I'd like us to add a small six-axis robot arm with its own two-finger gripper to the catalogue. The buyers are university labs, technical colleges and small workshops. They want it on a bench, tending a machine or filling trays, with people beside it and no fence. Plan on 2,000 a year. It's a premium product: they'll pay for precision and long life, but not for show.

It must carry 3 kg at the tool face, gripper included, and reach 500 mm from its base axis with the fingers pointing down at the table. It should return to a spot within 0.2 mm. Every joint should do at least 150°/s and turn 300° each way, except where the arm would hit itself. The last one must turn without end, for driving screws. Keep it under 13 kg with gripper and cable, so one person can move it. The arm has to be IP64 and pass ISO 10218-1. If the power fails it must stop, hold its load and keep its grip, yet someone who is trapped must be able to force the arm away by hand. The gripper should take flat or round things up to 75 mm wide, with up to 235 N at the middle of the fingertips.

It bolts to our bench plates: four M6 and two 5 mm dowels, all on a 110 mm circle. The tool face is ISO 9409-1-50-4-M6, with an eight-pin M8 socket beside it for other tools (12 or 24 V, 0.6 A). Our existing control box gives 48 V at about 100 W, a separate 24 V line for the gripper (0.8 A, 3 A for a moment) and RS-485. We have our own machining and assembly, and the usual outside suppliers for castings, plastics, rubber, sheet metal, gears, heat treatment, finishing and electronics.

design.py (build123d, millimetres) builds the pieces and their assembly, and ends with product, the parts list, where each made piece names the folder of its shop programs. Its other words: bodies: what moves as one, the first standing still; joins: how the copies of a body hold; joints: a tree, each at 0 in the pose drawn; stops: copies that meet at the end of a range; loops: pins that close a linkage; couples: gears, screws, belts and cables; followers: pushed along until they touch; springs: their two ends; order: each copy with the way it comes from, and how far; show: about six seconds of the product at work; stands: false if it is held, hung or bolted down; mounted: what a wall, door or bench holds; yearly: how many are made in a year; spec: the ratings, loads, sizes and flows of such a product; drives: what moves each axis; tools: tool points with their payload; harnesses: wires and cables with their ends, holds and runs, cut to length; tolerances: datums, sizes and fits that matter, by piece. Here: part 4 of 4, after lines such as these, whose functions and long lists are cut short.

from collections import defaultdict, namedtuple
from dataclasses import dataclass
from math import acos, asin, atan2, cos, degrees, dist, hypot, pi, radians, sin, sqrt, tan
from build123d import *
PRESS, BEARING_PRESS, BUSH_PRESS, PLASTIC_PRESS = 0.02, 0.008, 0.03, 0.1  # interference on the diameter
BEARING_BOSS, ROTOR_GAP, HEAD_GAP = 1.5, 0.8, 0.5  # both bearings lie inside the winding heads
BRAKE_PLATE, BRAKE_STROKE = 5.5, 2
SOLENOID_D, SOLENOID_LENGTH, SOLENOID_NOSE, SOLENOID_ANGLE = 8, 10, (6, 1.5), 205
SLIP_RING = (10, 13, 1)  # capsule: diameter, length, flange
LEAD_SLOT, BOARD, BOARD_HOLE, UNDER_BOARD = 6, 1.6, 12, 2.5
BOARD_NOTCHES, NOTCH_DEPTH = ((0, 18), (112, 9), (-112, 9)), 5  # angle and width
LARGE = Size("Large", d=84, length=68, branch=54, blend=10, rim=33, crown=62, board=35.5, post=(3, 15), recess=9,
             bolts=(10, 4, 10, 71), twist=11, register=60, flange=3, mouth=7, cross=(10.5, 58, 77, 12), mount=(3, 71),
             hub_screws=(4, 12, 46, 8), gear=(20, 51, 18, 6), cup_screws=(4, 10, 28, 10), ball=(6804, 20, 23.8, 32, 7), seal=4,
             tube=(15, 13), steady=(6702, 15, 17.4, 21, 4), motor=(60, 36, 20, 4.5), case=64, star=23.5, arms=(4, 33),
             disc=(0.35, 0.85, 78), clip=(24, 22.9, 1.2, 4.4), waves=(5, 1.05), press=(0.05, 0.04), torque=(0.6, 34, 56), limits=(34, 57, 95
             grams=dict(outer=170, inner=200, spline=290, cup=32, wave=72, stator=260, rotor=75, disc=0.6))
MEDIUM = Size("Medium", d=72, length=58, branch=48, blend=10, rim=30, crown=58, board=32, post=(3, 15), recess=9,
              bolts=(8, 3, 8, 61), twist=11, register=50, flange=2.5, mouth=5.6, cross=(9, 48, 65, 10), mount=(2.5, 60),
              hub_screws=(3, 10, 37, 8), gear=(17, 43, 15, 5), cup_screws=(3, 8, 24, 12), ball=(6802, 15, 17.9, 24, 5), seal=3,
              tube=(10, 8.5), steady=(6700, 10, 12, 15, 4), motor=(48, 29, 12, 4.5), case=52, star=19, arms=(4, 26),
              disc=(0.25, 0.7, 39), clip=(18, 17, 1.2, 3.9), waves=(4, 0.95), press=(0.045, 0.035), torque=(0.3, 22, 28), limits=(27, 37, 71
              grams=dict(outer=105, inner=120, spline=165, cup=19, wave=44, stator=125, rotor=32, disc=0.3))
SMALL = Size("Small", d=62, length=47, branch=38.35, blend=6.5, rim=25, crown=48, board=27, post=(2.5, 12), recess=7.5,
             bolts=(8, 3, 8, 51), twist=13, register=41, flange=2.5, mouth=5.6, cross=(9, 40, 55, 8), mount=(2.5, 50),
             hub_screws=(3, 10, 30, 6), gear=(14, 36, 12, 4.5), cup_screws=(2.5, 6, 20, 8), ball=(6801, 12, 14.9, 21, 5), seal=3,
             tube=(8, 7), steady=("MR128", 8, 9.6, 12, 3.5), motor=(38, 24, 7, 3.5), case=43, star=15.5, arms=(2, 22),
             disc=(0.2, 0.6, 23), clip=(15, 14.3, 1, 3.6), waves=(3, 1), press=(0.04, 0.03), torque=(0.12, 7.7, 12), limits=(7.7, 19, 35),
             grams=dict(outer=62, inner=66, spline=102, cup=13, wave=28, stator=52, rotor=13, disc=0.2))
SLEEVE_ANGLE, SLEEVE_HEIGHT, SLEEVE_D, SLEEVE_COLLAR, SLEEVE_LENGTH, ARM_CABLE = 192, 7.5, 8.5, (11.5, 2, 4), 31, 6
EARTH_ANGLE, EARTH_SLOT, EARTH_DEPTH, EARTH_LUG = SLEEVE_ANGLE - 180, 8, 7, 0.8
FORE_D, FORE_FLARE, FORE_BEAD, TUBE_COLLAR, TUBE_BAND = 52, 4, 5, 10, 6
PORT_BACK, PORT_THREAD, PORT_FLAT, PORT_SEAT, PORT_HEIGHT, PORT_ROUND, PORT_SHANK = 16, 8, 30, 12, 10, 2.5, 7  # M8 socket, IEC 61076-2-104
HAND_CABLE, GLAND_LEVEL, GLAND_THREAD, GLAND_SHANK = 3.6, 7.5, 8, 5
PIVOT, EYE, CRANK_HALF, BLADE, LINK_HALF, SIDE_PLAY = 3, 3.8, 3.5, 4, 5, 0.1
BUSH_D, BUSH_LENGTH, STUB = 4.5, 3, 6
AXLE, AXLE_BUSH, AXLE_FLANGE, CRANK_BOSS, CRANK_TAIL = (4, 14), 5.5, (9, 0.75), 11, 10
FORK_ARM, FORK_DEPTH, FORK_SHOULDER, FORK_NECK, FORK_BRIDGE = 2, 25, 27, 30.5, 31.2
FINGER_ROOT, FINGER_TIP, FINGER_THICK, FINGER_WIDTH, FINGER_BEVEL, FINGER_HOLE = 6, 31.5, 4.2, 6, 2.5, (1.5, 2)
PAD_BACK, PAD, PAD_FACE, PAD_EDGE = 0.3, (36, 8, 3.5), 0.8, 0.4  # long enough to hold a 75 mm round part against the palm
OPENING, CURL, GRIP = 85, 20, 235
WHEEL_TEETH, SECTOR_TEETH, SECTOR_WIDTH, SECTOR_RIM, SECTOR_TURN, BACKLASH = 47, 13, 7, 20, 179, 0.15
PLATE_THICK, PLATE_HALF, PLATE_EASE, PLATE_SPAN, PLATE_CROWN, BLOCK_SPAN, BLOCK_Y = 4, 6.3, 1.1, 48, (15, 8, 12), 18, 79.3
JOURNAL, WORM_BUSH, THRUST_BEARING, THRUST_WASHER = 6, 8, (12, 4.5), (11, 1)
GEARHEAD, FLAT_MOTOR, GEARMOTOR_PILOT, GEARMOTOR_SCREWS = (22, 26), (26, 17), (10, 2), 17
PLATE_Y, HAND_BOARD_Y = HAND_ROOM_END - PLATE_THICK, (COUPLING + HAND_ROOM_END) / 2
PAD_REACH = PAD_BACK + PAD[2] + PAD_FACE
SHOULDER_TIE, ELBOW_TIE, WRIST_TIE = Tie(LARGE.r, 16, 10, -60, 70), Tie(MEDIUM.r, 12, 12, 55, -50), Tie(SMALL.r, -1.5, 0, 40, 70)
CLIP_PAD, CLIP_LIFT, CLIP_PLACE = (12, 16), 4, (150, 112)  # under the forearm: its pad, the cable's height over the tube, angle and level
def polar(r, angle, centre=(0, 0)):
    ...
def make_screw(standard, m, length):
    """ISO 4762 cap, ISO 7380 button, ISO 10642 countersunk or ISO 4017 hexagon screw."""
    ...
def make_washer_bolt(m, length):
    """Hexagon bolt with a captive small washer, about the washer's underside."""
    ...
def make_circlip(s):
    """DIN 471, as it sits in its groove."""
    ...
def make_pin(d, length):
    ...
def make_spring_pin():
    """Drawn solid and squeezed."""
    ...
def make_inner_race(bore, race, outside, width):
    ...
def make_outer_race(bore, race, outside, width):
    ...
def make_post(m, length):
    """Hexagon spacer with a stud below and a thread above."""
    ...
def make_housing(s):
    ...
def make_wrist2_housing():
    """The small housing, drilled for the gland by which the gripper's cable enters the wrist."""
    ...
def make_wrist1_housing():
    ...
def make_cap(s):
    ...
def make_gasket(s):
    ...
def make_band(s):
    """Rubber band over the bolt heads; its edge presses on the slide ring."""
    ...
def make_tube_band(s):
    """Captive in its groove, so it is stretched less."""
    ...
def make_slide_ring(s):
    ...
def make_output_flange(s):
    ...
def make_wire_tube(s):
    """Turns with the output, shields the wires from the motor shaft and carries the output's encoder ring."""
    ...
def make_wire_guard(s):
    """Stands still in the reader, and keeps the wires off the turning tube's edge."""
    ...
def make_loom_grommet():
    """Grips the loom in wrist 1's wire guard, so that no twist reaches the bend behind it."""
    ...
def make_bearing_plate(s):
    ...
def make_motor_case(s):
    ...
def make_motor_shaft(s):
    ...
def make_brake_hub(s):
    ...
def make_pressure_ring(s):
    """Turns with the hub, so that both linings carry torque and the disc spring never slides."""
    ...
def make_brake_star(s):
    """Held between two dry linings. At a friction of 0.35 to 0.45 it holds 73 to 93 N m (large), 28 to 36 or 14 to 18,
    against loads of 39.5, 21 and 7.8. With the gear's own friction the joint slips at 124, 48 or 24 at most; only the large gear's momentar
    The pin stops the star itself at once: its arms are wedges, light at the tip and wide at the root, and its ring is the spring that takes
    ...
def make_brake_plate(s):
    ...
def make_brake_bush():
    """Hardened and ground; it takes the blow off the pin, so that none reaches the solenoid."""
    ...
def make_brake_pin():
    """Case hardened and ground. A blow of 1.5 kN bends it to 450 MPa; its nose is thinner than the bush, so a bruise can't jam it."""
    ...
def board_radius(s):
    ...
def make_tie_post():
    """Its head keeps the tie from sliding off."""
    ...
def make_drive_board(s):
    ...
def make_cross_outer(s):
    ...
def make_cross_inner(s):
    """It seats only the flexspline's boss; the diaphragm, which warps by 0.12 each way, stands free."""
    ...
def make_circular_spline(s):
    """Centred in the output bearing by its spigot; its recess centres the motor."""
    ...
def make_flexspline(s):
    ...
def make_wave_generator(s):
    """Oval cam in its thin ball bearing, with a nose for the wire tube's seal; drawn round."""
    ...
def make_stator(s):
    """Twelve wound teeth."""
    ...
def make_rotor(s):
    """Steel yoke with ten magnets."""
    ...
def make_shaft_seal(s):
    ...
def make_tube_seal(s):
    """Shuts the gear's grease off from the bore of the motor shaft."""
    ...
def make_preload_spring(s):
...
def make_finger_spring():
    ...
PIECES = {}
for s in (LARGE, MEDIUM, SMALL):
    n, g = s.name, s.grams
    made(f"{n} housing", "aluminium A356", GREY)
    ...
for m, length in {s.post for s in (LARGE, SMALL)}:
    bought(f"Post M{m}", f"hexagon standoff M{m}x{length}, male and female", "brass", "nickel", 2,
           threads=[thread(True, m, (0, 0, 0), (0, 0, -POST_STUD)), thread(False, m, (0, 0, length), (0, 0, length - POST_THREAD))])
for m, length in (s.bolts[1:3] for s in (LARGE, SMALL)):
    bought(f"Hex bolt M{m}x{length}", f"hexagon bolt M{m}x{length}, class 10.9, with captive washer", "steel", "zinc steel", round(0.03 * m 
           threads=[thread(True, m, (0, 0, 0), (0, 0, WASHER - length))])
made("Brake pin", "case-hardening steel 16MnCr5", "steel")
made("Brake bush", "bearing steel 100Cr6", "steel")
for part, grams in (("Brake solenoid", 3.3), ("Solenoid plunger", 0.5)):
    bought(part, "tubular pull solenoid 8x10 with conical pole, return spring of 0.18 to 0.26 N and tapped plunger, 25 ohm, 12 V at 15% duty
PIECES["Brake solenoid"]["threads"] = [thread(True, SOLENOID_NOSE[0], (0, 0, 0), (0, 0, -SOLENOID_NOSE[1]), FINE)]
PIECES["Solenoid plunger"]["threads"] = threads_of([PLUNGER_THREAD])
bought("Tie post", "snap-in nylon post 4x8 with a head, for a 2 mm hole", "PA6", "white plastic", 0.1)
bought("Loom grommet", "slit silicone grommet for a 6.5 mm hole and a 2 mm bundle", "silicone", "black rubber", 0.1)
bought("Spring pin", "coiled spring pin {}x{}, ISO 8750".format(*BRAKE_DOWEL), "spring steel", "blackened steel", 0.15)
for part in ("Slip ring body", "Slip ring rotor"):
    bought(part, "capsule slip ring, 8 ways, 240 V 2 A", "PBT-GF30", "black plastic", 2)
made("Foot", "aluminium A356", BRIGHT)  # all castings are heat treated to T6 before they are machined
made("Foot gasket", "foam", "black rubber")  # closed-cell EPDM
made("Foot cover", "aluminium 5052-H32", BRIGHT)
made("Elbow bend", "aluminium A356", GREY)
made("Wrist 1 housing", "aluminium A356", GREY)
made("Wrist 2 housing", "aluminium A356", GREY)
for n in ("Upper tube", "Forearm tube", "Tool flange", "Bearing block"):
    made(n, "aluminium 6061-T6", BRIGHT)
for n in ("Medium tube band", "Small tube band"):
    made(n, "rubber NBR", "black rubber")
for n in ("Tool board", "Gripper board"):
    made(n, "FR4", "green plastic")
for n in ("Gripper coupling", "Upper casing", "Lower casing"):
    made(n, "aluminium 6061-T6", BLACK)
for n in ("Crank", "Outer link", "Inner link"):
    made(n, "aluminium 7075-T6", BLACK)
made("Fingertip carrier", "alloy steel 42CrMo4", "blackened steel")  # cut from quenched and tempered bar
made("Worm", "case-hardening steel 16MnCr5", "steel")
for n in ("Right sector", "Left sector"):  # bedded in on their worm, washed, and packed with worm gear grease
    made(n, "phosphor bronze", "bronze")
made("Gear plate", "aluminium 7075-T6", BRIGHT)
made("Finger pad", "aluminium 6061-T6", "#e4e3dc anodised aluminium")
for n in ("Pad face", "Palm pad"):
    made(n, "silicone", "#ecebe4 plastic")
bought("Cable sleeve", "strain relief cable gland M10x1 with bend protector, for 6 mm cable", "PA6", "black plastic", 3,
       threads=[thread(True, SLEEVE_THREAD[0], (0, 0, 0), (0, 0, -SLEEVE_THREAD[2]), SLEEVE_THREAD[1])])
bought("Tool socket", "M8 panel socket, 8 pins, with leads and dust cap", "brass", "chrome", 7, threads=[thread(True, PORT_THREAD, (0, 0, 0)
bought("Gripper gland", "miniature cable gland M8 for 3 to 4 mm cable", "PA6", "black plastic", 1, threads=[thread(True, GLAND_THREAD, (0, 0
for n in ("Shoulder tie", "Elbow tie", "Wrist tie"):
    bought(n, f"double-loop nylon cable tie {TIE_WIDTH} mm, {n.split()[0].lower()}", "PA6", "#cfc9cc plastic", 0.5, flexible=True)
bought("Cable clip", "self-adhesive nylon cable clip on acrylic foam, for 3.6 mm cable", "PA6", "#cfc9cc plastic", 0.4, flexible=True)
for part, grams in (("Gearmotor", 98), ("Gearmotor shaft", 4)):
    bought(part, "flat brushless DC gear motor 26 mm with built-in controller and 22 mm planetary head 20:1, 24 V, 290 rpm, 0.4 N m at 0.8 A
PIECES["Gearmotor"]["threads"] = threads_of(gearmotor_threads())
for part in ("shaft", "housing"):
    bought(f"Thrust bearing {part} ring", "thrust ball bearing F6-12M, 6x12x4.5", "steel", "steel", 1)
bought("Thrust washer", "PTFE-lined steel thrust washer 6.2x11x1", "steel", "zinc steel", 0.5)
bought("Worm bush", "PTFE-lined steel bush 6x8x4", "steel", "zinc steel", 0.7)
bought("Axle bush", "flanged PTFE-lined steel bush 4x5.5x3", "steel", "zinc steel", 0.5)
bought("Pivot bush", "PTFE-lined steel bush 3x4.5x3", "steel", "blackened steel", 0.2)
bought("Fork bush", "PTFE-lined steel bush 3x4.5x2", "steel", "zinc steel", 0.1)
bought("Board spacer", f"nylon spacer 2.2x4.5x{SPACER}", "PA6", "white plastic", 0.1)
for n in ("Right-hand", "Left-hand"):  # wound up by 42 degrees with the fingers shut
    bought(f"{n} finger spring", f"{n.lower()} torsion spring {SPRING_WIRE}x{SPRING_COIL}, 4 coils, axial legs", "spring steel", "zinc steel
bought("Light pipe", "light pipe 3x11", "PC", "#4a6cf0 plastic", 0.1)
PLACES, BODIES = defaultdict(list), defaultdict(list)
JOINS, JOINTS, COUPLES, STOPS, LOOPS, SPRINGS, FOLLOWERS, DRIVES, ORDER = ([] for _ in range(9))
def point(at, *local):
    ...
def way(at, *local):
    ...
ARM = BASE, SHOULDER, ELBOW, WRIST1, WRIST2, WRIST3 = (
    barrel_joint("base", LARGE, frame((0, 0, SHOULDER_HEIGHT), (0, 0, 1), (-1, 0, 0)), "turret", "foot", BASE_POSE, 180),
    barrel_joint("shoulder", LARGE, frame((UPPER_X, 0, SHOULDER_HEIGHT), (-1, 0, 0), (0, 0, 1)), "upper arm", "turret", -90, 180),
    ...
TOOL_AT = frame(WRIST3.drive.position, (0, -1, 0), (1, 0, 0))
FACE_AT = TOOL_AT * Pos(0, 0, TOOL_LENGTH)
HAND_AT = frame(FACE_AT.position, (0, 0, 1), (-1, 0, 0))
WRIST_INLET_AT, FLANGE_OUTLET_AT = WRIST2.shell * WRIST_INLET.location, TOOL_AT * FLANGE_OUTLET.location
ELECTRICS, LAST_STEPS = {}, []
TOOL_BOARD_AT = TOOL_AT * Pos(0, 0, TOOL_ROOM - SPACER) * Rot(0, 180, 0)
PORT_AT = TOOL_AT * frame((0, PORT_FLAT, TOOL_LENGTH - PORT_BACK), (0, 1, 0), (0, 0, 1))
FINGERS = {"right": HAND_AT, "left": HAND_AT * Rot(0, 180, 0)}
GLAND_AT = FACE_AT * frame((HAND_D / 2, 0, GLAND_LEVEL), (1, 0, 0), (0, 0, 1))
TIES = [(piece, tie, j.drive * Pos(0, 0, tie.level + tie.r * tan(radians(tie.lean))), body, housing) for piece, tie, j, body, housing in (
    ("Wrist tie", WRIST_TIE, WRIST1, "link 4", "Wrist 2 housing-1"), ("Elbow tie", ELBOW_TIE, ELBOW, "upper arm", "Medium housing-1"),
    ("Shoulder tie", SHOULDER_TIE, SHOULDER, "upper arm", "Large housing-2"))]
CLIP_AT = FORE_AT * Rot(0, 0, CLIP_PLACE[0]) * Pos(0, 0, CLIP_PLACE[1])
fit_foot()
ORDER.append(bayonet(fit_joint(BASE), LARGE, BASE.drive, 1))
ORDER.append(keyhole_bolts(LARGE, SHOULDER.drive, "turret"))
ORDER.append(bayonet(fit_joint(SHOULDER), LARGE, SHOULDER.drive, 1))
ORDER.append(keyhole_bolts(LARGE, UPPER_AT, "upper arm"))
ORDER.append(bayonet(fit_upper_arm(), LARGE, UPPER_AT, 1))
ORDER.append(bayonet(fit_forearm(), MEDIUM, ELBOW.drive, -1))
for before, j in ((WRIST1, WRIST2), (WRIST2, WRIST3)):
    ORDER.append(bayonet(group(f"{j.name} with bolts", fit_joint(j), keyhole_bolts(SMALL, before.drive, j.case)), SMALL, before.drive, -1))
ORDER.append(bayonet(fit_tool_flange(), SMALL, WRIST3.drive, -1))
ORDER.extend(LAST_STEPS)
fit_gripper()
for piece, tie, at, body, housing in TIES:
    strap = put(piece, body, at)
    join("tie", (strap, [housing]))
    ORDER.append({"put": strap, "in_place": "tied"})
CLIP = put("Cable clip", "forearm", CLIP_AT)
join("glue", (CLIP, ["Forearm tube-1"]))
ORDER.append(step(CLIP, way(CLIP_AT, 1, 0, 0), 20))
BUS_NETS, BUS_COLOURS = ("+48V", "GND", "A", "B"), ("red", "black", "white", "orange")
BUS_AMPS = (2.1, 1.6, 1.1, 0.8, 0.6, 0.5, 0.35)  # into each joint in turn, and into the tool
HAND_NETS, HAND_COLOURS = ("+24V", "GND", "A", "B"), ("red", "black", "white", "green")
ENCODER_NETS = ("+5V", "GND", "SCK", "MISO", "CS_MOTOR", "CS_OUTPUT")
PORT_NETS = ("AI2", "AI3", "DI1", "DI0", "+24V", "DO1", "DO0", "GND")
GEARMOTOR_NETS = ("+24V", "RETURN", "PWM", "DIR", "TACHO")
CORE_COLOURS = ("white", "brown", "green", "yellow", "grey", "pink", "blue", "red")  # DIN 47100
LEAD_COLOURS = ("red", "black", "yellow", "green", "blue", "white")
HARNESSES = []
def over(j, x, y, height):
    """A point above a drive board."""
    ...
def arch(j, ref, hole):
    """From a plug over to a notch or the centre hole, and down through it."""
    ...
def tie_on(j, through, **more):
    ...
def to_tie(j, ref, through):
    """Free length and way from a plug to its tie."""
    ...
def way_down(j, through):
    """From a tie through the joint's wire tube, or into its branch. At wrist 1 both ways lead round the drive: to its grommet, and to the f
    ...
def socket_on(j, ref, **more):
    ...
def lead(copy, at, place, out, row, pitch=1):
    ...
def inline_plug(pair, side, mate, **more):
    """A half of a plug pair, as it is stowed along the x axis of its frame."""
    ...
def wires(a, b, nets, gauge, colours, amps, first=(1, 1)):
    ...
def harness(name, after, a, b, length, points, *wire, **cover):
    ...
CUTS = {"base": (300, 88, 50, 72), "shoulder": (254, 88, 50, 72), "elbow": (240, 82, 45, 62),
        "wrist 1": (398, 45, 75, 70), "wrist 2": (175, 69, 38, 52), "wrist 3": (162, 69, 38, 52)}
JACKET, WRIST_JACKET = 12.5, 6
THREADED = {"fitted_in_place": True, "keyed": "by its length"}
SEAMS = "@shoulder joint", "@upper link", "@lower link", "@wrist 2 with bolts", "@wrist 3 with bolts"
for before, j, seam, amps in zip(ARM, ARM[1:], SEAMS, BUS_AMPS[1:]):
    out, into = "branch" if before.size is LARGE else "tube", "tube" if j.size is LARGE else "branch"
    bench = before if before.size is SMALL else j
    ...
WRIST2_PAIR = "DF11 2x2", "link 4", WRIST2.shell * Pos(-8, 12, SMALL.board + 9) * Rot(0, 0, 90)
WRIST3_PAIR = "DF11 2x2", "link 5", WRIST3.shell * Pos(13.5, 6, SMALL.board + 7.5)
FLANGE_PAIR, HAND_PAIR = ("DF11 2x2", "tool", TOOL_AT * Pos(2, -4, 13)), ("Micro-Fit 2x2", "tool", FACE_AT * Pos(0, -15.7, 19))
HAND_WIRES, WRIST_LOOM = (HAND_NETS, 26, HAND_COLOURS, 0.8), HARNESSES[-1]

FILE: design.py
for j in ARM:
    s, parts, (motor_cut, brake_cut, encoder_cut) = j.size, ELECTRICS[j.name], CUTS[j.name][1:]
    notches = [polar(board_radius(s) - NOTCH_DEPTH / 2, angle) for angle, _ in BOARD_NOTCHES]
    rise = arch(j, "J5", (0, 3.5)) if j is WRIST1 else arch(j, "J5", (notches[0][0] - 0.5, 5)) + [point(j.drive, s.case / 2 + 2, 0, z) for z in (s.z_brake, s.z_hub)]
    harness(f"{j.name} motor", parts["board"], socket_on(j, "J5", **THREADED), lead(parts["stator"], j.drive, (s.motor[0] / 2 - 1.5, 0, s.z_head - HEAD_GAP), (1, 0, 1), (0, 1, 0), 1.3),
            motor_cut, rise, "UVW", 22 if s is LARGE else 24, ("yellow", "green", "blue"), round(4.5 * s.torque[0] + 0.4, 1), **({} if s is LARGE else {"cover": "sleeve"}))
    harness(f"{j.name} brake", parts["board"], socket_on(j, "J6"),
            lead(parts["solenoid"], j.drive * Rot(0, 0, SOLENOID_ANGLE), (s.star, SOLENOID_D / 2, s.z_brake + BRAKE_PLATE + 5), (0, 1, 0), (0, 0, 1)),
            brake_cut, arch(j, "J6", notches[2]), ("+12V", "BRAKE"), 30, LEAD_COLOURS, 0.16)
    harness(f"{j.name} encoders", parts["board"], socket_on(j, "J7"), lead(parts["reader"], j.drive, (0, s.hub / 2 + 3.5, s.z_reader - BOARD / 2), (0, 1, 0), (1, 0, 0), 0.8),
            encoder_cut, arch(j, "J7", notches[1]), ENCODER_NETS, 30, LEAD_COLOURS, 0.04)

FOOT_COIL = (14, 270, 14), (22, 330, 19), (24, 30, 26), (23, 90, 34), (19, 150, 43), (12, 210, 53), (4, 270, 66)  # radius, angle, level
INLET_AT = Plane(INLET[0], z_dir=INLET[1]).location
HARNESSES.append({
    "name": "arm cable", "after": "@base joint",
    "ends": {"box": {"by": "open", "at": point(INLET_AT, 0, 0, -SLEEVE_LENGTH - 3), "out": way(INLET_AT, 0, 0, 1)},
             "jacket": {"by": "strip", "at": point(INLET_AT, 0, 0, 30), "along": way(INLET_AT, 0, 0, 1)},
             "earth": {"on": "Foot-1", "by": "ring M3", "at": (*earth_slot()[1], EARTH_DEPTH), "out": (*polar(-1, EARTH_ANGLE), 0), "row": (0, 0, -1)},
             "power": socket_on(BASE, "J1", **THREADED), "data": socket_on(BASE, "J3", **THREADED)},
    "holds": {"sleeve": {"by": "Cable sleeve-1", "at": point(INLET_AT, 0, 0, -8), "along": way(INLET_AT, 0, 0, 1)}, "tie": tie_on(BASE, "tube")},
    "runs": [["box", 26, "sleeve", 38, "jacket"], ["jacket", 71, (3, -12, 8), "earth"],
             ["jacket", CUTS["base"][0], *[(*polar(r, a), z) for r, a, z in FOOT_COIL], *way_down(BASE, "tube")[::-1], "tie"],
             ["power", *to_tie(BASE, "J1", "tube"), "tie"], ["data", *to_tie(BASE, "J3", "tube"), "tie"]],
    "cables": [{"kind": "5x0.5 screened cable with a finer data pair", "d": ARM_CABLE, "from": "box", "to": "jacket",
                "cores": [[net, str(k + 1), str(k + 1), colour + " 0.08 mm2" * (net in BUS_NETS[2:]), BUS_AMPS[0] if k < 2 else 0.05] for k, (net, colour) in enumerate([*zip(BUS_NETS, BUS_COLOURS), ("PE", "green-yellow")])]}],
    "wires": wires("jacket", "power", BUS_NETS[:2], 20, BUS_COLOURS, BUS_AMPS[0]) + wires("jacket", "data", BUS_NETS[2:], 28, BUS_COLOURS[2:], 0.05, (3, 1))
    + [["PE", "jacket.5", "earth.1", "AWG20 PTFE green-yellow"]]})

HARNESSES.append({
    "name": "slip ring brushes", "after": "@tool end",
    "ends": {"ring": lead("Slip ring body-1", WRIST3.drive, (0, 0, SMALL.z_reader + SLIP_RING[1]), (0, 0, 1), (0, -1, 0)),
             "power": socket_on(WRIST3, "J2", **THREADED), "data": socket_on(WRIST3, "J4", **THREADED)},
    "runs": [["ring", 28, over(WRIST3, -6, 1, 13), "power"], ["ring", 26, over(WRIST3, -5, -5, 10), "data"]],
    "wires": wires("ring", "power", ("FUSED", "GND"), 26, BUS_COLOURS, BUS_AMPS[-1]) + wires("ring", "data", BUS_NETS[2:], 28, BUS_COLOURS[2:], 0.05, (3, 1))})
harness("slip ring rotor", "@wrist 3 with bolts", lead("Slip ring rotor-1", WRIST3.drive, (1.2, 0, SMALL.z_track - 5), (0, 0, -1), (0, 1, 0)), {"board": "Tool board-1", "ref": "J1", **THREADED},
        150, [point(TOOL_AT, 0, 0, 2), *[point(TOOL_AT, *polar(13, a), 6) for a in (0, 70, 140, 210)]], BUS_NETS, 26, BUS_COLOURS, BUS_AMPS[-1])
harness("tool socket", "Tool socket-1", lead("Tool socket-1", PORT_AT, (0, 0, -PORT_SHANK), (0, 0, -1), (0, 1, 0), 0.7), {"board": "Tool board-1", "ref": "J2", "fitted_in_place": True},
        24, [point(TOOL_BOARD_AT, 0, 12, 12)], PORT_NETS, 30, CORE_COLOURS, 0.3)
harness("gripper motor", "@gripper gearing", lead("Gearmotor-1", FACE_AT, (-FLAT_MOTOR[0] / 2, 0, PLATE_Y - GEARHEAD[1] - 1), (-1, 0, 1), (0, 1, 0), 1.1), {"board": "Gripper board-1", "ref": "J2"},
        70, [point(FACE_AT, *p) for p in ((-16, -3, 19), (-16, -13, 26), (-9, -16, 31), (-14, -14, 37), (-16, -4, 32))], GEARMOTOR_NETS, 24, LEAD_COLOURS, 0.8)


def in_gland(number, at):
    return {"by": f"Gripper gland-{number}", "at": point(at, 0, 0, 0), "along": way(at, 0, 0, 1)}


def jacket_end(at, body, depth=JACKET):
    return {"by": "strip", "body": body, "at": point(at, 0, 0, -depth), "along": way(at, 0, 0, 1)}


def in_tie(k):
    piece, tie, at = TIES[k][:3]
    eye = at * tie_eye(tie).location
    return {"by": f"{piece}-1", "at": point(eye, 0, 0, 0), "along": way(eye, 0, 0, 1)}


def hand_cable(start, end):
    return {"kind": "4x0.14 turquoise robot cable in twisted pairs", "d": HAND_CABLE, "from": start, "to": end,
            "cores": [[net, str(k + 1), str(k + 1), colour, 0.8] for k, (net, colour) in enumerate(zip(HAND_NETS, HAND_COLOURS))]}


# The pigtail is plugged into the board before the casing is closed, and hangs 50 mm out of its mouth. It is joined to the loop's
# tail there, in the open, and the pair is pushed in as the gripper goes onto its dowels.
harness("gripper pigtail", "@upper half", {"board": "Gripper board-1", "ref": "J1", "after": "Gripper board-1"}, inline_plug(HAND_PAIR, 1, "gripper loop.hand", after="@gripper"),
        62, [point(FACE_AT, *p) for p in ((16, 0, 29), (16, -9, 36), (15, -17, 34), (17.5, -17, 26))], *HAND_WIRES)

# Both ends of the loop turn with the tool, so wrist 3 stays endless.
HARNESSES.append({
    "name": "gripper loop", "after": "Gripper gland-2",
    "ends": {"hand": inline_plug(HAND_PAIR, -1, "gripper pigtail.b", after="@gripper", fitted_in_place=True), "hand jacket": jacket_end(GLAND_AT, "tool"),
             "flange": inline_plug(FLANGE_PAIR, 1, "gripper rings.b", after="@tool end", fitted_in_place=True), "flange jacket": jacket_end(FLANGE_OUTLET_AT, "tool")},
    "holds": {"flange gland": in_gland(2, FLANGE_OUTLET_AT), "hand gland": {**in_gland(3, GLAND_AT), "after": "@gripper mount"}},
    "runs": [["hand", 68, point(FACE_AT, -17, -10, 16), *[point(FACE_AT, *polar(16, a), GLAND_LEVEL) for a in (225, 270, 315)], "hand jacket"],
             ["hand jacket", JACKET, "hand gland", 86, point(GLAND_AT, -5, 0, 30), point(FLANGE_OUTLET_AT, 5, 0, 30), "flange gland", JACKET, "flange jacket"],
             ["flange jacket", 13, "flange"]],
    "wires": wires("hand", "hand jacket", *HAND_WIRES) + wires("flange", "flange jacket", *HAND_WIRES),
    "cables": [hand_cable("flange jacket", "hand jacket")]})
harness("gripper rings", "@wrist 3 with bolts", lead("Slip ring rotor-1", WRIST3.drive, (-1.2, 0, SMALL.z_track - 5), (0, 0, -1), (0, 1, 0)),
        inline_plug(FLANGE_PAIR, -1, "gripper loop.flange", after="@tool end", fitted_in_place=True),
        122, [point(TOOL_AT, *p) for p in ((0, 1.2, 1), (6, 6, 4), (2, 15, 3.5), (-11, 13, 4), (-17, 3, 9), (-15, -3.5, 12.5))], *HAND_WIRES)
harness("gripper brushes", ELECTRICS["wrist 3"]["branch"], lead("Slip ring body-1", WRIST3.drive, (2, 0, SMALL.z_reader + SLIP_RING[1]), (0, 0, 1), (0, -1, 0)),
        inline_plug(WRIST3_PAIR, -1, "wrist 3 loom.gripper in", after=SEAMS[-1]), 18, [over(WRIST3, 3, 3, 9)], *HAND_WIRES)

# The outside cable has slack for the whole travel of each joint that it passes: a loose turn round wrist 1, a bow at the elbow, and a loop behind the foot
# It goes on to the control box, but is drawn only as far as the foot
INLET_RUN = 90, (-110, -265, 381), (-95, -272, 390), (-82, -256, 385)
WRIST_TURN = 430, *[point(WRIST1.drive, *polar(r, a), z) for r, a, z in (
    (38, 90, 1), (38, 135, 3), (38, 180, 4), (37, 225, 5), (36, 270, 6), (39, 315, 6), (48, 0, 7), (62, 45, 8), (68, 90, 12), (62, 130, 19))]
ELBOW_BOW = 290, (-45, -120, 350), (-55, -105, 290), (-62, -75, 280), (-65, -58, 330)
UPPER_RUN = 214, (-83, -8, 340), (-82, -6, 276), (-80, -15, 215)
BASE_LOOP = 720, (-58, -50, 150), (-45, -45, 110), (-52, -20, 70), (-55, 15, 55), (-45, 60, 65), (-30, 110, 110), (-15, 130, 180), (0, 100, 235), (15, 60, 200), (20, 52, 140)
HARNESSES.append({
    "name": "gripper cable", "after": ELECTRICS["wrist 2"]["tube"],
    "ends": {"plug": inline_plug(WRIST2_PAIR, 1, "wrist 3 loom.gripper out", fitted_in_place=True), "jacket": jacket_end(WRIST_INLET_AT, "link 4", WRIST_JACKET),
             "box": {"by": "open", "at": (30, 64, 2), "out": (0.35, -0.35, 1)}},
    "holds": {"gland": in_gland(1, WRIST_INLET_AT), "wrist": in_tie(0), "elbow": in_tie(1), "shoulder": in_tie(2),
              "clip": {"by": CLIP[0], "at": point(CLIP_AT, FORE_D / 2 + CLIP_LIFT, 0, 0), "along": way(CLIP_AT, 0, 0, 1)}},
    "runs": [["plug", 37, *[point(WRIST2.shell, *p) for p in ((-8, 23, 34), (-8, 25, 27), (-7, 21, 21), (-3, 19.5, 17.5))], "jacket"], ["jacket", WRIST_JACKET, "gland"],
             ["gland", *INLET_RUN, "wrist", *WRIST_TURN, "clip", *ELBOW_BOW, "elbow", *UPPER_RUN, "shoulder", *BASE_LOOP, "box"]],
    "wires": wires("plug", "jacket", *HAND_WIRES), "cables": [hand_cable("jacket", "box")]})


def pinned(half, spot):
    """Datums on the underside and in the axle's bore, and the position of the driving pin's hole."""
    return {"general": "ISO 2768-mK", "datums": [(spot[0] / 1.5, spot[1] / 1.5, -half), (0, 0, 0.5 - half)],
            "features": [{"at": (*spot, 0.5 - half), "position": 0.015}]}


def copies(piece, shape):
    return [place * shape for place in PLACES[piece]]


if __name__ == "__main__":
    assembly = Compound(children=[
        *copies("Large cross roller inner", make_cross_inner(LARGE)),  # Large cross roller inner
        *copies("Large flexspline", make_flexspline(LARGE)),  # Large flexspline
        *copies("Large output flange", make_output_flange(LARGE)),  # Large output flange
        *copies("Large wire tube", make_wire_tube(LARGE)),  # Large wire tube
        *copies("Large output encoder ring", make_output_ring(LARGE)),  # Large output encoder ring
        *copies("Large cross roller outer", make_cross_outer(LARGE)),  # Large cross roller outer
        *copies("Large circular spline", make_circular_spline(LARGE)),  # Large circular spline
        *copies("Large encoder reader", make_reader(LARGE)),  # Large encoder reader
        *copies("Large motor case", make_motor_case(LARGE)),  # Large motor case
        *copies("Large stator", make_stator(LARGE)),  # Large stator
        *copies("Large bearing plate", make_bearing_plate(LARGE)),  # Large bearing plate
        *copies("Large shaft seal", make_shaft_seal(LARGE)),  # Large shaft seal
        *copies("Large motor shaft", make_motor_shaft(LARGE)),  # Large motor shaft
        *copies("Large rotor", make_rotor(LARGE)),  # Large rotor
        *copies("Large wave generator", make_wave_generator(LARGE)),  # Large wave generator
        *copies("Large brake hub", make_brake_hub(LARGE)),  # Large brake hub
        *copies("Large motor encoder ring", make_motor_ring(LARGE)),  # Large motor encoder ring
        *copies("Large bearing inner", make_inner_race(*LARGE.ball[1:])),  # Large bearing inner
        *copies("Large bearing outer", make_outer_race(*LARGE.ball[1:])),  # Large bearing outer
        *copies("Large brake star", make_brake_star(LARGE)),  # Large brake star
        *copies("Large friction washer", make_friction_washer(LARGE)),  # Large friction washer
        *copies("Large pressure ring", make_pressure_ring(LARGE)),  # Large pressure ring
        *copies("Large brake shim", make_brake_shim(LARGE)),  # Large brake shim
        *copies("Large brake plate", make_brake_plate(LARGE)),  # Large brake plate
        *copies("Large preload spring", make_preload_spring(LARGE)),  # Large preload spring
        *copies("Large brake spring", make_brake_spring(LARGE)),  # Large brake spring
        *copies("Large circlip", make_circlip(LARGE)),  # Large circlip
        *copies("Large tube seal", make_tube_seal(LARGE)),  # Large tube seal
        *copies("Large tube bearing inner", make_inner_race(*LARGE.steady[1:])),  # Large tube bearing inner
        *copies("Large tube bearing outer", make_outer_race(*LARGE.steady[1:])),  # Large tube bearing outer
        *copies("Large wire guard", make_wire_guard(LARGE)),  # Large wire guard
        *copies("Large housing", make_housing(LARGE)),  # Large housing
        *copies("Large slide ring", make_slide_ring(LARGE)),  # Large slide ring
        *copies("Large drive board", make_drive_board(LARGE)),  # Large drive board
        *copies("Large gasket", make_gasket(LARGE)),  # Large gasket
        *copies("Large cap", make_cap(LARGE)),  # Large cap
        *copies("Large band", make_band(LARGE)),  # Large band
        *copies("Medium tube band", make_tube_band(MEDIUM)),  # Medium tube band
        *copies("Medium cross roller inner", make_cross_inner(MEDIUM)),  # Medium cross roller inner
        *copies("Medium flexspline", make_flexspline(MEDIUM)),  # Medium flexspline
        *copies("Medium output flange", make_output_flange(MEDIUM)),  # Medium output flange
        *copies("Medium wire tube", make_wire_tube(MEDIUM)),  # Medium wire tube
        *copies("Medium output encoder ring", make_output_ring(MEDIUM)),  # Medium output encoder ring
        *copies("Medium cross roller outer", make_cross_outer(MEDIUM)),  # Medium cross roller outer
        *copies("Medium circular spline", make_circular_spline(MEDIUM)),  # Medium circular spline
        *copies("Medium encoder reader", make_reader(MEDIUM)),  # Medium encoder reader
        *copies("Medium motor case", make_motor_case(MEDIUM)),  # Medium motor case
        *copies("Medium stator", make_stator(MEDIUM)),  # Medium stator
        *copies("Medium bearing plate", make_bearing_plate(MEDIUM)),  # Medium bearing plate
        *copies("Medium shaft seal", make_shaft_seal(MEDIUM)),  # Medium shaft seal
        *copies("Medium motor shaft", make_motor_shaft(MEDIUM)),  # Medium motor shaft
        *copies("Medium rotor", make_rotor(MEDIUM)),  # Medium rotor
        *copies("Medium wave generator", make_wave_generator(MEDIUM)),  # Medium wave generator
        *copies("Medium brake hub", make_brake_hub(MEDIUM)),  # Medium brake hub
        *copies("Medium motor encoder ring", make_motor_ring(MEDIUM)),  # Medium motor encoder ring
        *copies("Medium bearing inner", make_inner_race(*MEDIUM.ball[1:])),  # Medium bearing inner
        *copies("Medium bearing outer", make_outer_race(*MEDIUM.ball[1:])),  # Medium bearing outer
        *copies("Medium brake star", make_brake_star(MEDIUM)),  # Medium brake star
        *copies("Medium friction washer", make_friction_washer(MEDIUM)),  # Medium friction washer
        *copies("Medium pressure ring", make_pressure_ring(MEDIUM)),  # Medium pressure ring
        *copies("Medium brake shim", make_brake_shim(MEDIUM)),  # Medium brake shim
        *copies("Medium brake plate", make_brake_plate(MEDIUM)),  # Medium brake plate
        *copies("Medium preload spring", make_preload_spring(MEDIUM)),  # Medium preload spring
        *copies("Medium brake spring", make_brake_spring(MEDIUM)),  # Medium brake spring
        *copies("Medium circlip", make_circlip(MEDIUM)),  # Medium circlip
        *copies("Medium tube seal", make_tube_seal(MEDIUM)),  # Medium tube seal
        *copies("Medium tube bearing inner", make_inner_race(*MEDIUM.steady[1:])),  # Medium tube bearing inner
        *copies("Medium tube bearing outer", make_outer_race(*MEDIUM.steady[1:])),  # Medium tube bearing outer
        *copies("Medium wire guard", make_wire_guard(MEDIUM)),  # Medium wire guard
        *copies("Medium housing", make_housing(MEDIUM)),  # Medium housing
        *copies("Medium slide ring", make_slide_ring(MEDIUM)),  # Medium slide ring
        *copies("Medium drive board", make_drive_board(MEDIUM)),  # Medium drive board
        *copies("Medium gasket", make_gasket(MEDIUM)),  # Medium gasket
        *copies("Medium cap", make_cap(MEDIUM)),  # Medium cap
        *copies("Medium band", make_band(MEDIUM)),  # Medium band
        *copies("Small tube band", make_tube_band(SMALL)),  # Small tube band
        *copies("Small cross roller inner", make_cross_inner(SMALL)),  # Small cross roller inner
        *copies("Small flexspline", make_flexspline(SMALL)),  # Small flexspline
        *copies("Small output flange", make_output_flange(SMALL)),  # Small output flange
        *copies("Small wire tube", make_wire_tube(SMALL)),  # Small wire tube
        *copies("Small output encoder ring", make_output_ring(SMALL)),  # Small output encoder ring
        *copies("Small cross roller outer", make_cross_outer(SMALL)),  # Small cross roller outer
        *copies("Small circular spline", make_circular_spline(SMALL)),  # Small circular spline
        *copies("Small encoder reader", make_reader(SMALL)),  # Small encoder reader
        *copies("Small motor case", make_motor_case(SMALL)),  # Small motor case
        *copies("Small stator", make_stator(SMALL)),  # Small stator
        *copies("Small bearing plate", make_bearing_plate(SMALL)),  # Small bearing plate
        *copies("Small shaft seal", make_shaft_seal(SMALL)),  # Small shaft seal
        *copies("Small motor shaft", make_motor_shaft(SMALL)),  # Small motor shaft
        *copies("Small rotor", make_rotor(SMALL)),  # Small rotor
        *copies("Small wave generator", make_wave_generator(SMALL)),  # Small wave generator
        *copies("Small brake hub", make_brake_hub(SMALL)),  # Small brake hub
        *copies("Small motor encoder ring", make_motor_ring(SMALL)),  # Small motor encoder ring
        *copies("Small bearing inner", make_inner_race(*SMALL.ball[1:])),  # Small bearing inner
        *copies("Small bearing outer", make_outer_race(*SMALL.ball[1:])),  # Small bearing outer
        *copies("Small brake star", make_brake_star(SMALL)),  # Small brake star
        *copies("Small friction washer", make_friction_washer(SMALL)),  # Small friction washer
        *copies("Small pressure ring", make_pressure_ring(SMALL)),  # Small pressure ring
        *copies("Small brake shim", make_brake_shim(SMALL)),  # Small brake shim
        *copies("Small brake plate", make_brake_plate(SMALL)),  # Small brake plate
        *copies("Small preload spring", make_preload_spring(SMALL)),  # Small preload spring
        *copies("Small brake spring", make_brake_spring(SMALL)),  # Small brake spring
        *copies("Small circlip", make_circlip(SMALL)),  # Small circlip
        *copies("Small tube seal", make_tube_seal(SMALL)),  # Small tube seal
        *copies("Small tube bearing inner", make_inner_race(*SMALL.steady[1:])),  # Small tube bearing inner
        *copies("Small tube bearing outer", make_outer_race(*SMALL.steady[1:])),  # Small tube bearing outer
        *copies("Small wire guard", make_wire_guard(SMALL)),  # Small wire guard
        *copies("Small slide ring", make_slide_ring(SMALL)),  # Small slide ring
        *copies("Small drive board", make_drive_board(SMALL)),  # Small drive board
        *copies("Small gasket", make_gasket(SMALL)),  # Small gasket
        *copies("Small cap", make_cap(SMALL)),  # Small cap
        *copies("Small band", make_band(SMALL)),  # Small band
        *copies("Wrist 2 housing", make_wrist2_housing()),  # Wrist 2 housing
        *copies("Foot", make_foot()),  # Foot
        *copies("Cable sleeve", make_cable_sleeve()),  # Cable sleeve
        *copies("Foot gasket", make_foot_gasket()),  # Foot gasket
        *copies("Foot cover", make_foot_cover()),  # Foot cover
        *copies("Brake solenoid", make_solenoid()),  # Brake solenoid
        *copies("Solenoid plunger", make_plunger()),  # Solenoid plunger
        *copies("Brake pin", make_brake_pin()),  # Brake pin
        *copies("Brake bush", make_brake_bush()),  # Brake bush
        *copies("Post M3", make_post(*LARGE.post)),  # Post M3
        *copies("Tie post", make_tie_post()),  # Tie post
        *copies("Loom grommet", make_loom_grommet()),  # Loom grommet
        *copies("Upper tube", make_upper_tube()),  # Upper tube
        *copies("Forearm tube", make_forearm_tube()),  # Forearm tube
        *copies("Elbow bend", make_elbow_bend()),  # Elbow bend
        *copies("Wrist 1 housing", make_wrist1_housing()),  # Wrist 1 housing
        *copies("Small housing", make_housing(SMALL)),  # Small housing
        *copies("Post M2.5", make_post(*SMALL.post)),  # Post M2.5
        *copies("Slip ring body", make_slip_ring_body()),  # Slip ring body
        *copies("Slip ring rotor", make_slip_ring_rotor()),  # Slip ring rotor
        *copies("Tool flange", make_tool_flange()),  # Tool flange
        *copies("Tool board", make_tool_board()),  # Tool board
        *copies("Board spacer", make_board_spacer()),  # Board spacer
        *copies("Tool socket", make_tool_socket()),  # Tool socket
        *copies("Gripper coupling", make_hand_coupling()),  # Gripper coupling
        *copies("Upper casing", make_casing(1)),  # Upper casing
        *copies("Lower casing", make_casing(-1)),  # Lower casing
        *copies("Light pipe", make_light_pipe()),  # Light pipe
        *copies("Palm pad", make_palm_pad()),  # Palm pad
        *copies("Pivot bush", make_bush(BUSH_D, RUNNING, BUSH_LENGTH)),  # Pivot bush
        *copies("Fork bush", make_bush(BUSH_D, RUNNING, FORK_ARM)),  # Fork bush
        *copies("Axle bush", make_axle_bush()),  # Axle bush
        *copies("Crank", make_crank()),  # Crank
        *copies("Right sector", make_sector("right")),  # Right sector
        *copies("Outer link", make_outer_link()),  # Outer link
        *copies("Inner link", make_inner_link()),  # Inner link
        *copies("Fingertip carrier", make_carrier()),  # Fingertip carrier
        *copies("Finger pad", make_finger_pad()),  # Finger pad
        *copies("Pad face", make_pad_face()),  # Pad face
        *copies("Left-hand finger spring", make_finger_spring()),  # Left-hand finger spring
        *copies("Right-hand finger spring", make_finger_spring()),  # Right-hand finger spring
        *copies("Left sector", make_sector("left")),  # Left sector
        *copies("Gear plate", make_gear_plate()),  # Gear plate
        *copies("Bearing block", make_bearing_block()),  # Bearing block
        *copies("Gearmotor", make_gearmotor()),  # Gearmotor
        *copies("Gearmotor shaft", make_gearmotor_shaft()),  # Gearmotor shaft
        *copies("Worm", make_worm()),  # Worm
        *copies("Worm bush", make_bush(WORM_BUSH, JOURNAL + PRESS, PLATE_THICK)),  # Worm bush
        *copies("Thrust washer", make_thrust_washer()),  # Thrust washer
        *copies("Thrust bearing shaft ring", make_thrust_ring(True)),  # Thrust bearing shaft ring
        *copies("Thrust bearing housing ring", make_thrust_ring(False)),  # Thrust bearing housing ring
        *copies("Gripper gland", make_gland()),  # Gripper gland
        *copies("Gripper board", make_hand_board()),  # Gripper board
        *copies("Wrist tie", make_cable_tie(WRIST_TIE)),  # Wrist tie
        *copies("Elbow tie", make_cable_tie(ELBOW_TIE)),  # Elbow tie
        *copies("Shoulder tie", make_cable_tie(SHOULDER_TIE)),  # Shoulder tie
        *copies("Cable clip", make_cable_clip()),  # Cable clip
        *copies("Button screw M2.5x8", make_screw("ISO7380", 2.5, 8)),  # Button screw M2.5x8
        *copies("Button screw M3x8", make_screw("ISO7380", 3, 8)),  # Button screw M3x8
        *copies("Cap screw M2.5x25", make_screw("ISO4762", 2.5, 25)),  # Cap screw M2.5x25
        *copies("Cap screw M2.5x30", make_screw("ISO4762", 2.5, 30)),  # Cap screw M2.5x30
        *copies("Cap screw M2.5x35", make_screw("ISO4762", 2.5, 35)),  # Cap screw M2.5x35
        *copies("Cap screw M2.5x6", make_screw("ISO4762", 2.5, 6)),  # Cap screw M2.5x6
        *copies("Cap screw M2x14", make_screw("ISO4762", 2, 14)),  # Cap screw M2x14
        *copies("Cap screw M2x3", make_screw("ISO4762", 2, 3)),  # Cap screw M2x3
        *copies("Cap screw M2x8", make_screw("ISO4762", 2, 8)),  # Cap screw M2x8
        *copies("Cap screw M3x10", make_screw("ISO4762", 3, 10)),  # Cap screw M3x10
        *copies("Cap screw M3x35", make_screw("ISO4762", 3, 35)),  # Cap screw M3x35
        *copies("Cap screw M3x40", make_screw("ISO4762", 3, 40)),  # Cap screw M3x40
        *copies("Cap screw M3x6", make_screw("ISO4762", 3, 6)),  # Cap screw M3x6
        *copies("Cap screw M3x8", make_screw("ISO4762", 3, 8)),  # Cap screw M3x8
        *copies("Cap screw M4x10", make_screw("ISO4762", 4, 10)),  # Cap screw M4x10
        *copies("Cap screw M4x12", make_screw("ISO4762", 4, 12)),  # Cap screw M4x12
        *copies("Cap screw M4x35", make_screw("ISO4762", 4, 35)),  # Cap screw M4x35
        *copies("Cap screw M6x16", make_screw("ISO4762", 6, 16)),  # Cap screw M6x16
        *copies("Hex bolt M3x8", make_washer_bolt(3, 8)),  # Hex bolt M3x8
        *copies("Hex bolt M4x10", make_washer_bolt(4, 10)),  # Hex bolt M4x10
        *copies("Spring pin", make_spring_pin()),  # Spring pin
        *copies("Pin 2.5x10", make_pin(2.5, 10)),  # Pin 2.5x10
        *copies("Pin 3x10", make_pin(3, 10)),  # Pin 3x10
        *copies("Pin 3x6", make_pin(3, 6)),  # Pin 3x6
        *copies("Pin 4x14", make_pin(4, 14)),  # Pin 4x14
        *copies("Pin 6x10", make_pin(6, 10)),  # Pin 6x10
        *copies("Sunk screw M2.5x16", make_screw("ISO10642", 2.5, 16)),  # Sunk screw M2.5x16
        *copies("Sunk screw M2.5x6", make_screw("ISO10642", 2.5, 6)),  # Sunk screw M2.5x6
        *copies("Sunk screw M2x8", make_screw("ISO10642", 2, 8)),  # Sunk screw M2x8
    ])

product = {
    "name": "Six-axis collaborative arm with two-finger gripper",
    "yearly": 2000,
    "pieces": PIECES, "bodies": BODIES, "joins": JOINS, "joints": JOINTS, "couples": COUPLES, "loops": LOOPS, "stops": STOPS, "springs": SPRINGS, "followers": FOLLOWERS,
    "drives": DRIVES, "harnesses": HARNESSES, "order": ORDER,
    "tools": [{"on": "Tool flange-1", "at": point(FACE_AT, 0, 0, 0), "payload_kg": 3}],
    "stands": False, "mounted": ["Foot-1"],
    "show": [{"move": {"base": -70, "shoulder": -55, "elbow": 55, "wrist 1": 90, "wrist 3": 90, "right finger": 55}, "seconds": 1.5},
             {"move": {"right finger": -8}, "seconds": 1},
             {"move": {"base": 20, "shoulder": -35, "elbow": 90, "wrist 1": 55, "wrist 2": 70, "wrist 3": 300}, "seconds": 1.2},
             {"move": {"base": 110, "shoulder": -25, "elbow": 15, "wrist 1": 80, "wrist 2": 0, "wrist 3": 450}, "seconds": 1.2},
             {"move": {"right finger": 25}, "seconds": 0.9},
             {"move": {"base": 0, "shoulder": 0, "elbow": 0, "wrist 1": 0, "wrist 3": 360, "right finger": 0}, "seconds": 1.2}],
    # Two pressed pins go through each crank and its sector, so the second hole is held closely to the axle's.
    "tolerances": {"Crank": pinned(BLADE / 2, (-CRANK_TAIL, 0)), **{f"{side.title()} sector": pinned(SECTOR_WIDTH / 2, tail_spot(side)) for side in FINGERS}},
    "spec": {"grams": 11500,  # 11 kg for the arm, and an estimated 0.5 kg for the gripper
             "ip": 64,  # the arm's; the gripper is open at its cranks and bears no splashes
             "loads": [{"on": "Pad face-1", "newtons": GRIP, "way": way(HAND_AT, 1, 0, 0),
                        "at": point(HAND_AT, INNER_TIP[0] - PAD_REACH, INNER_TIP[1] + FINGER_ROOT + PAD[0] / 2, 0)}],
             "volts": 48, "watts": 100, "mates": [["Foot-1", "PCD 110"], ["Tool flange-1", "PCD 50"]]},
}
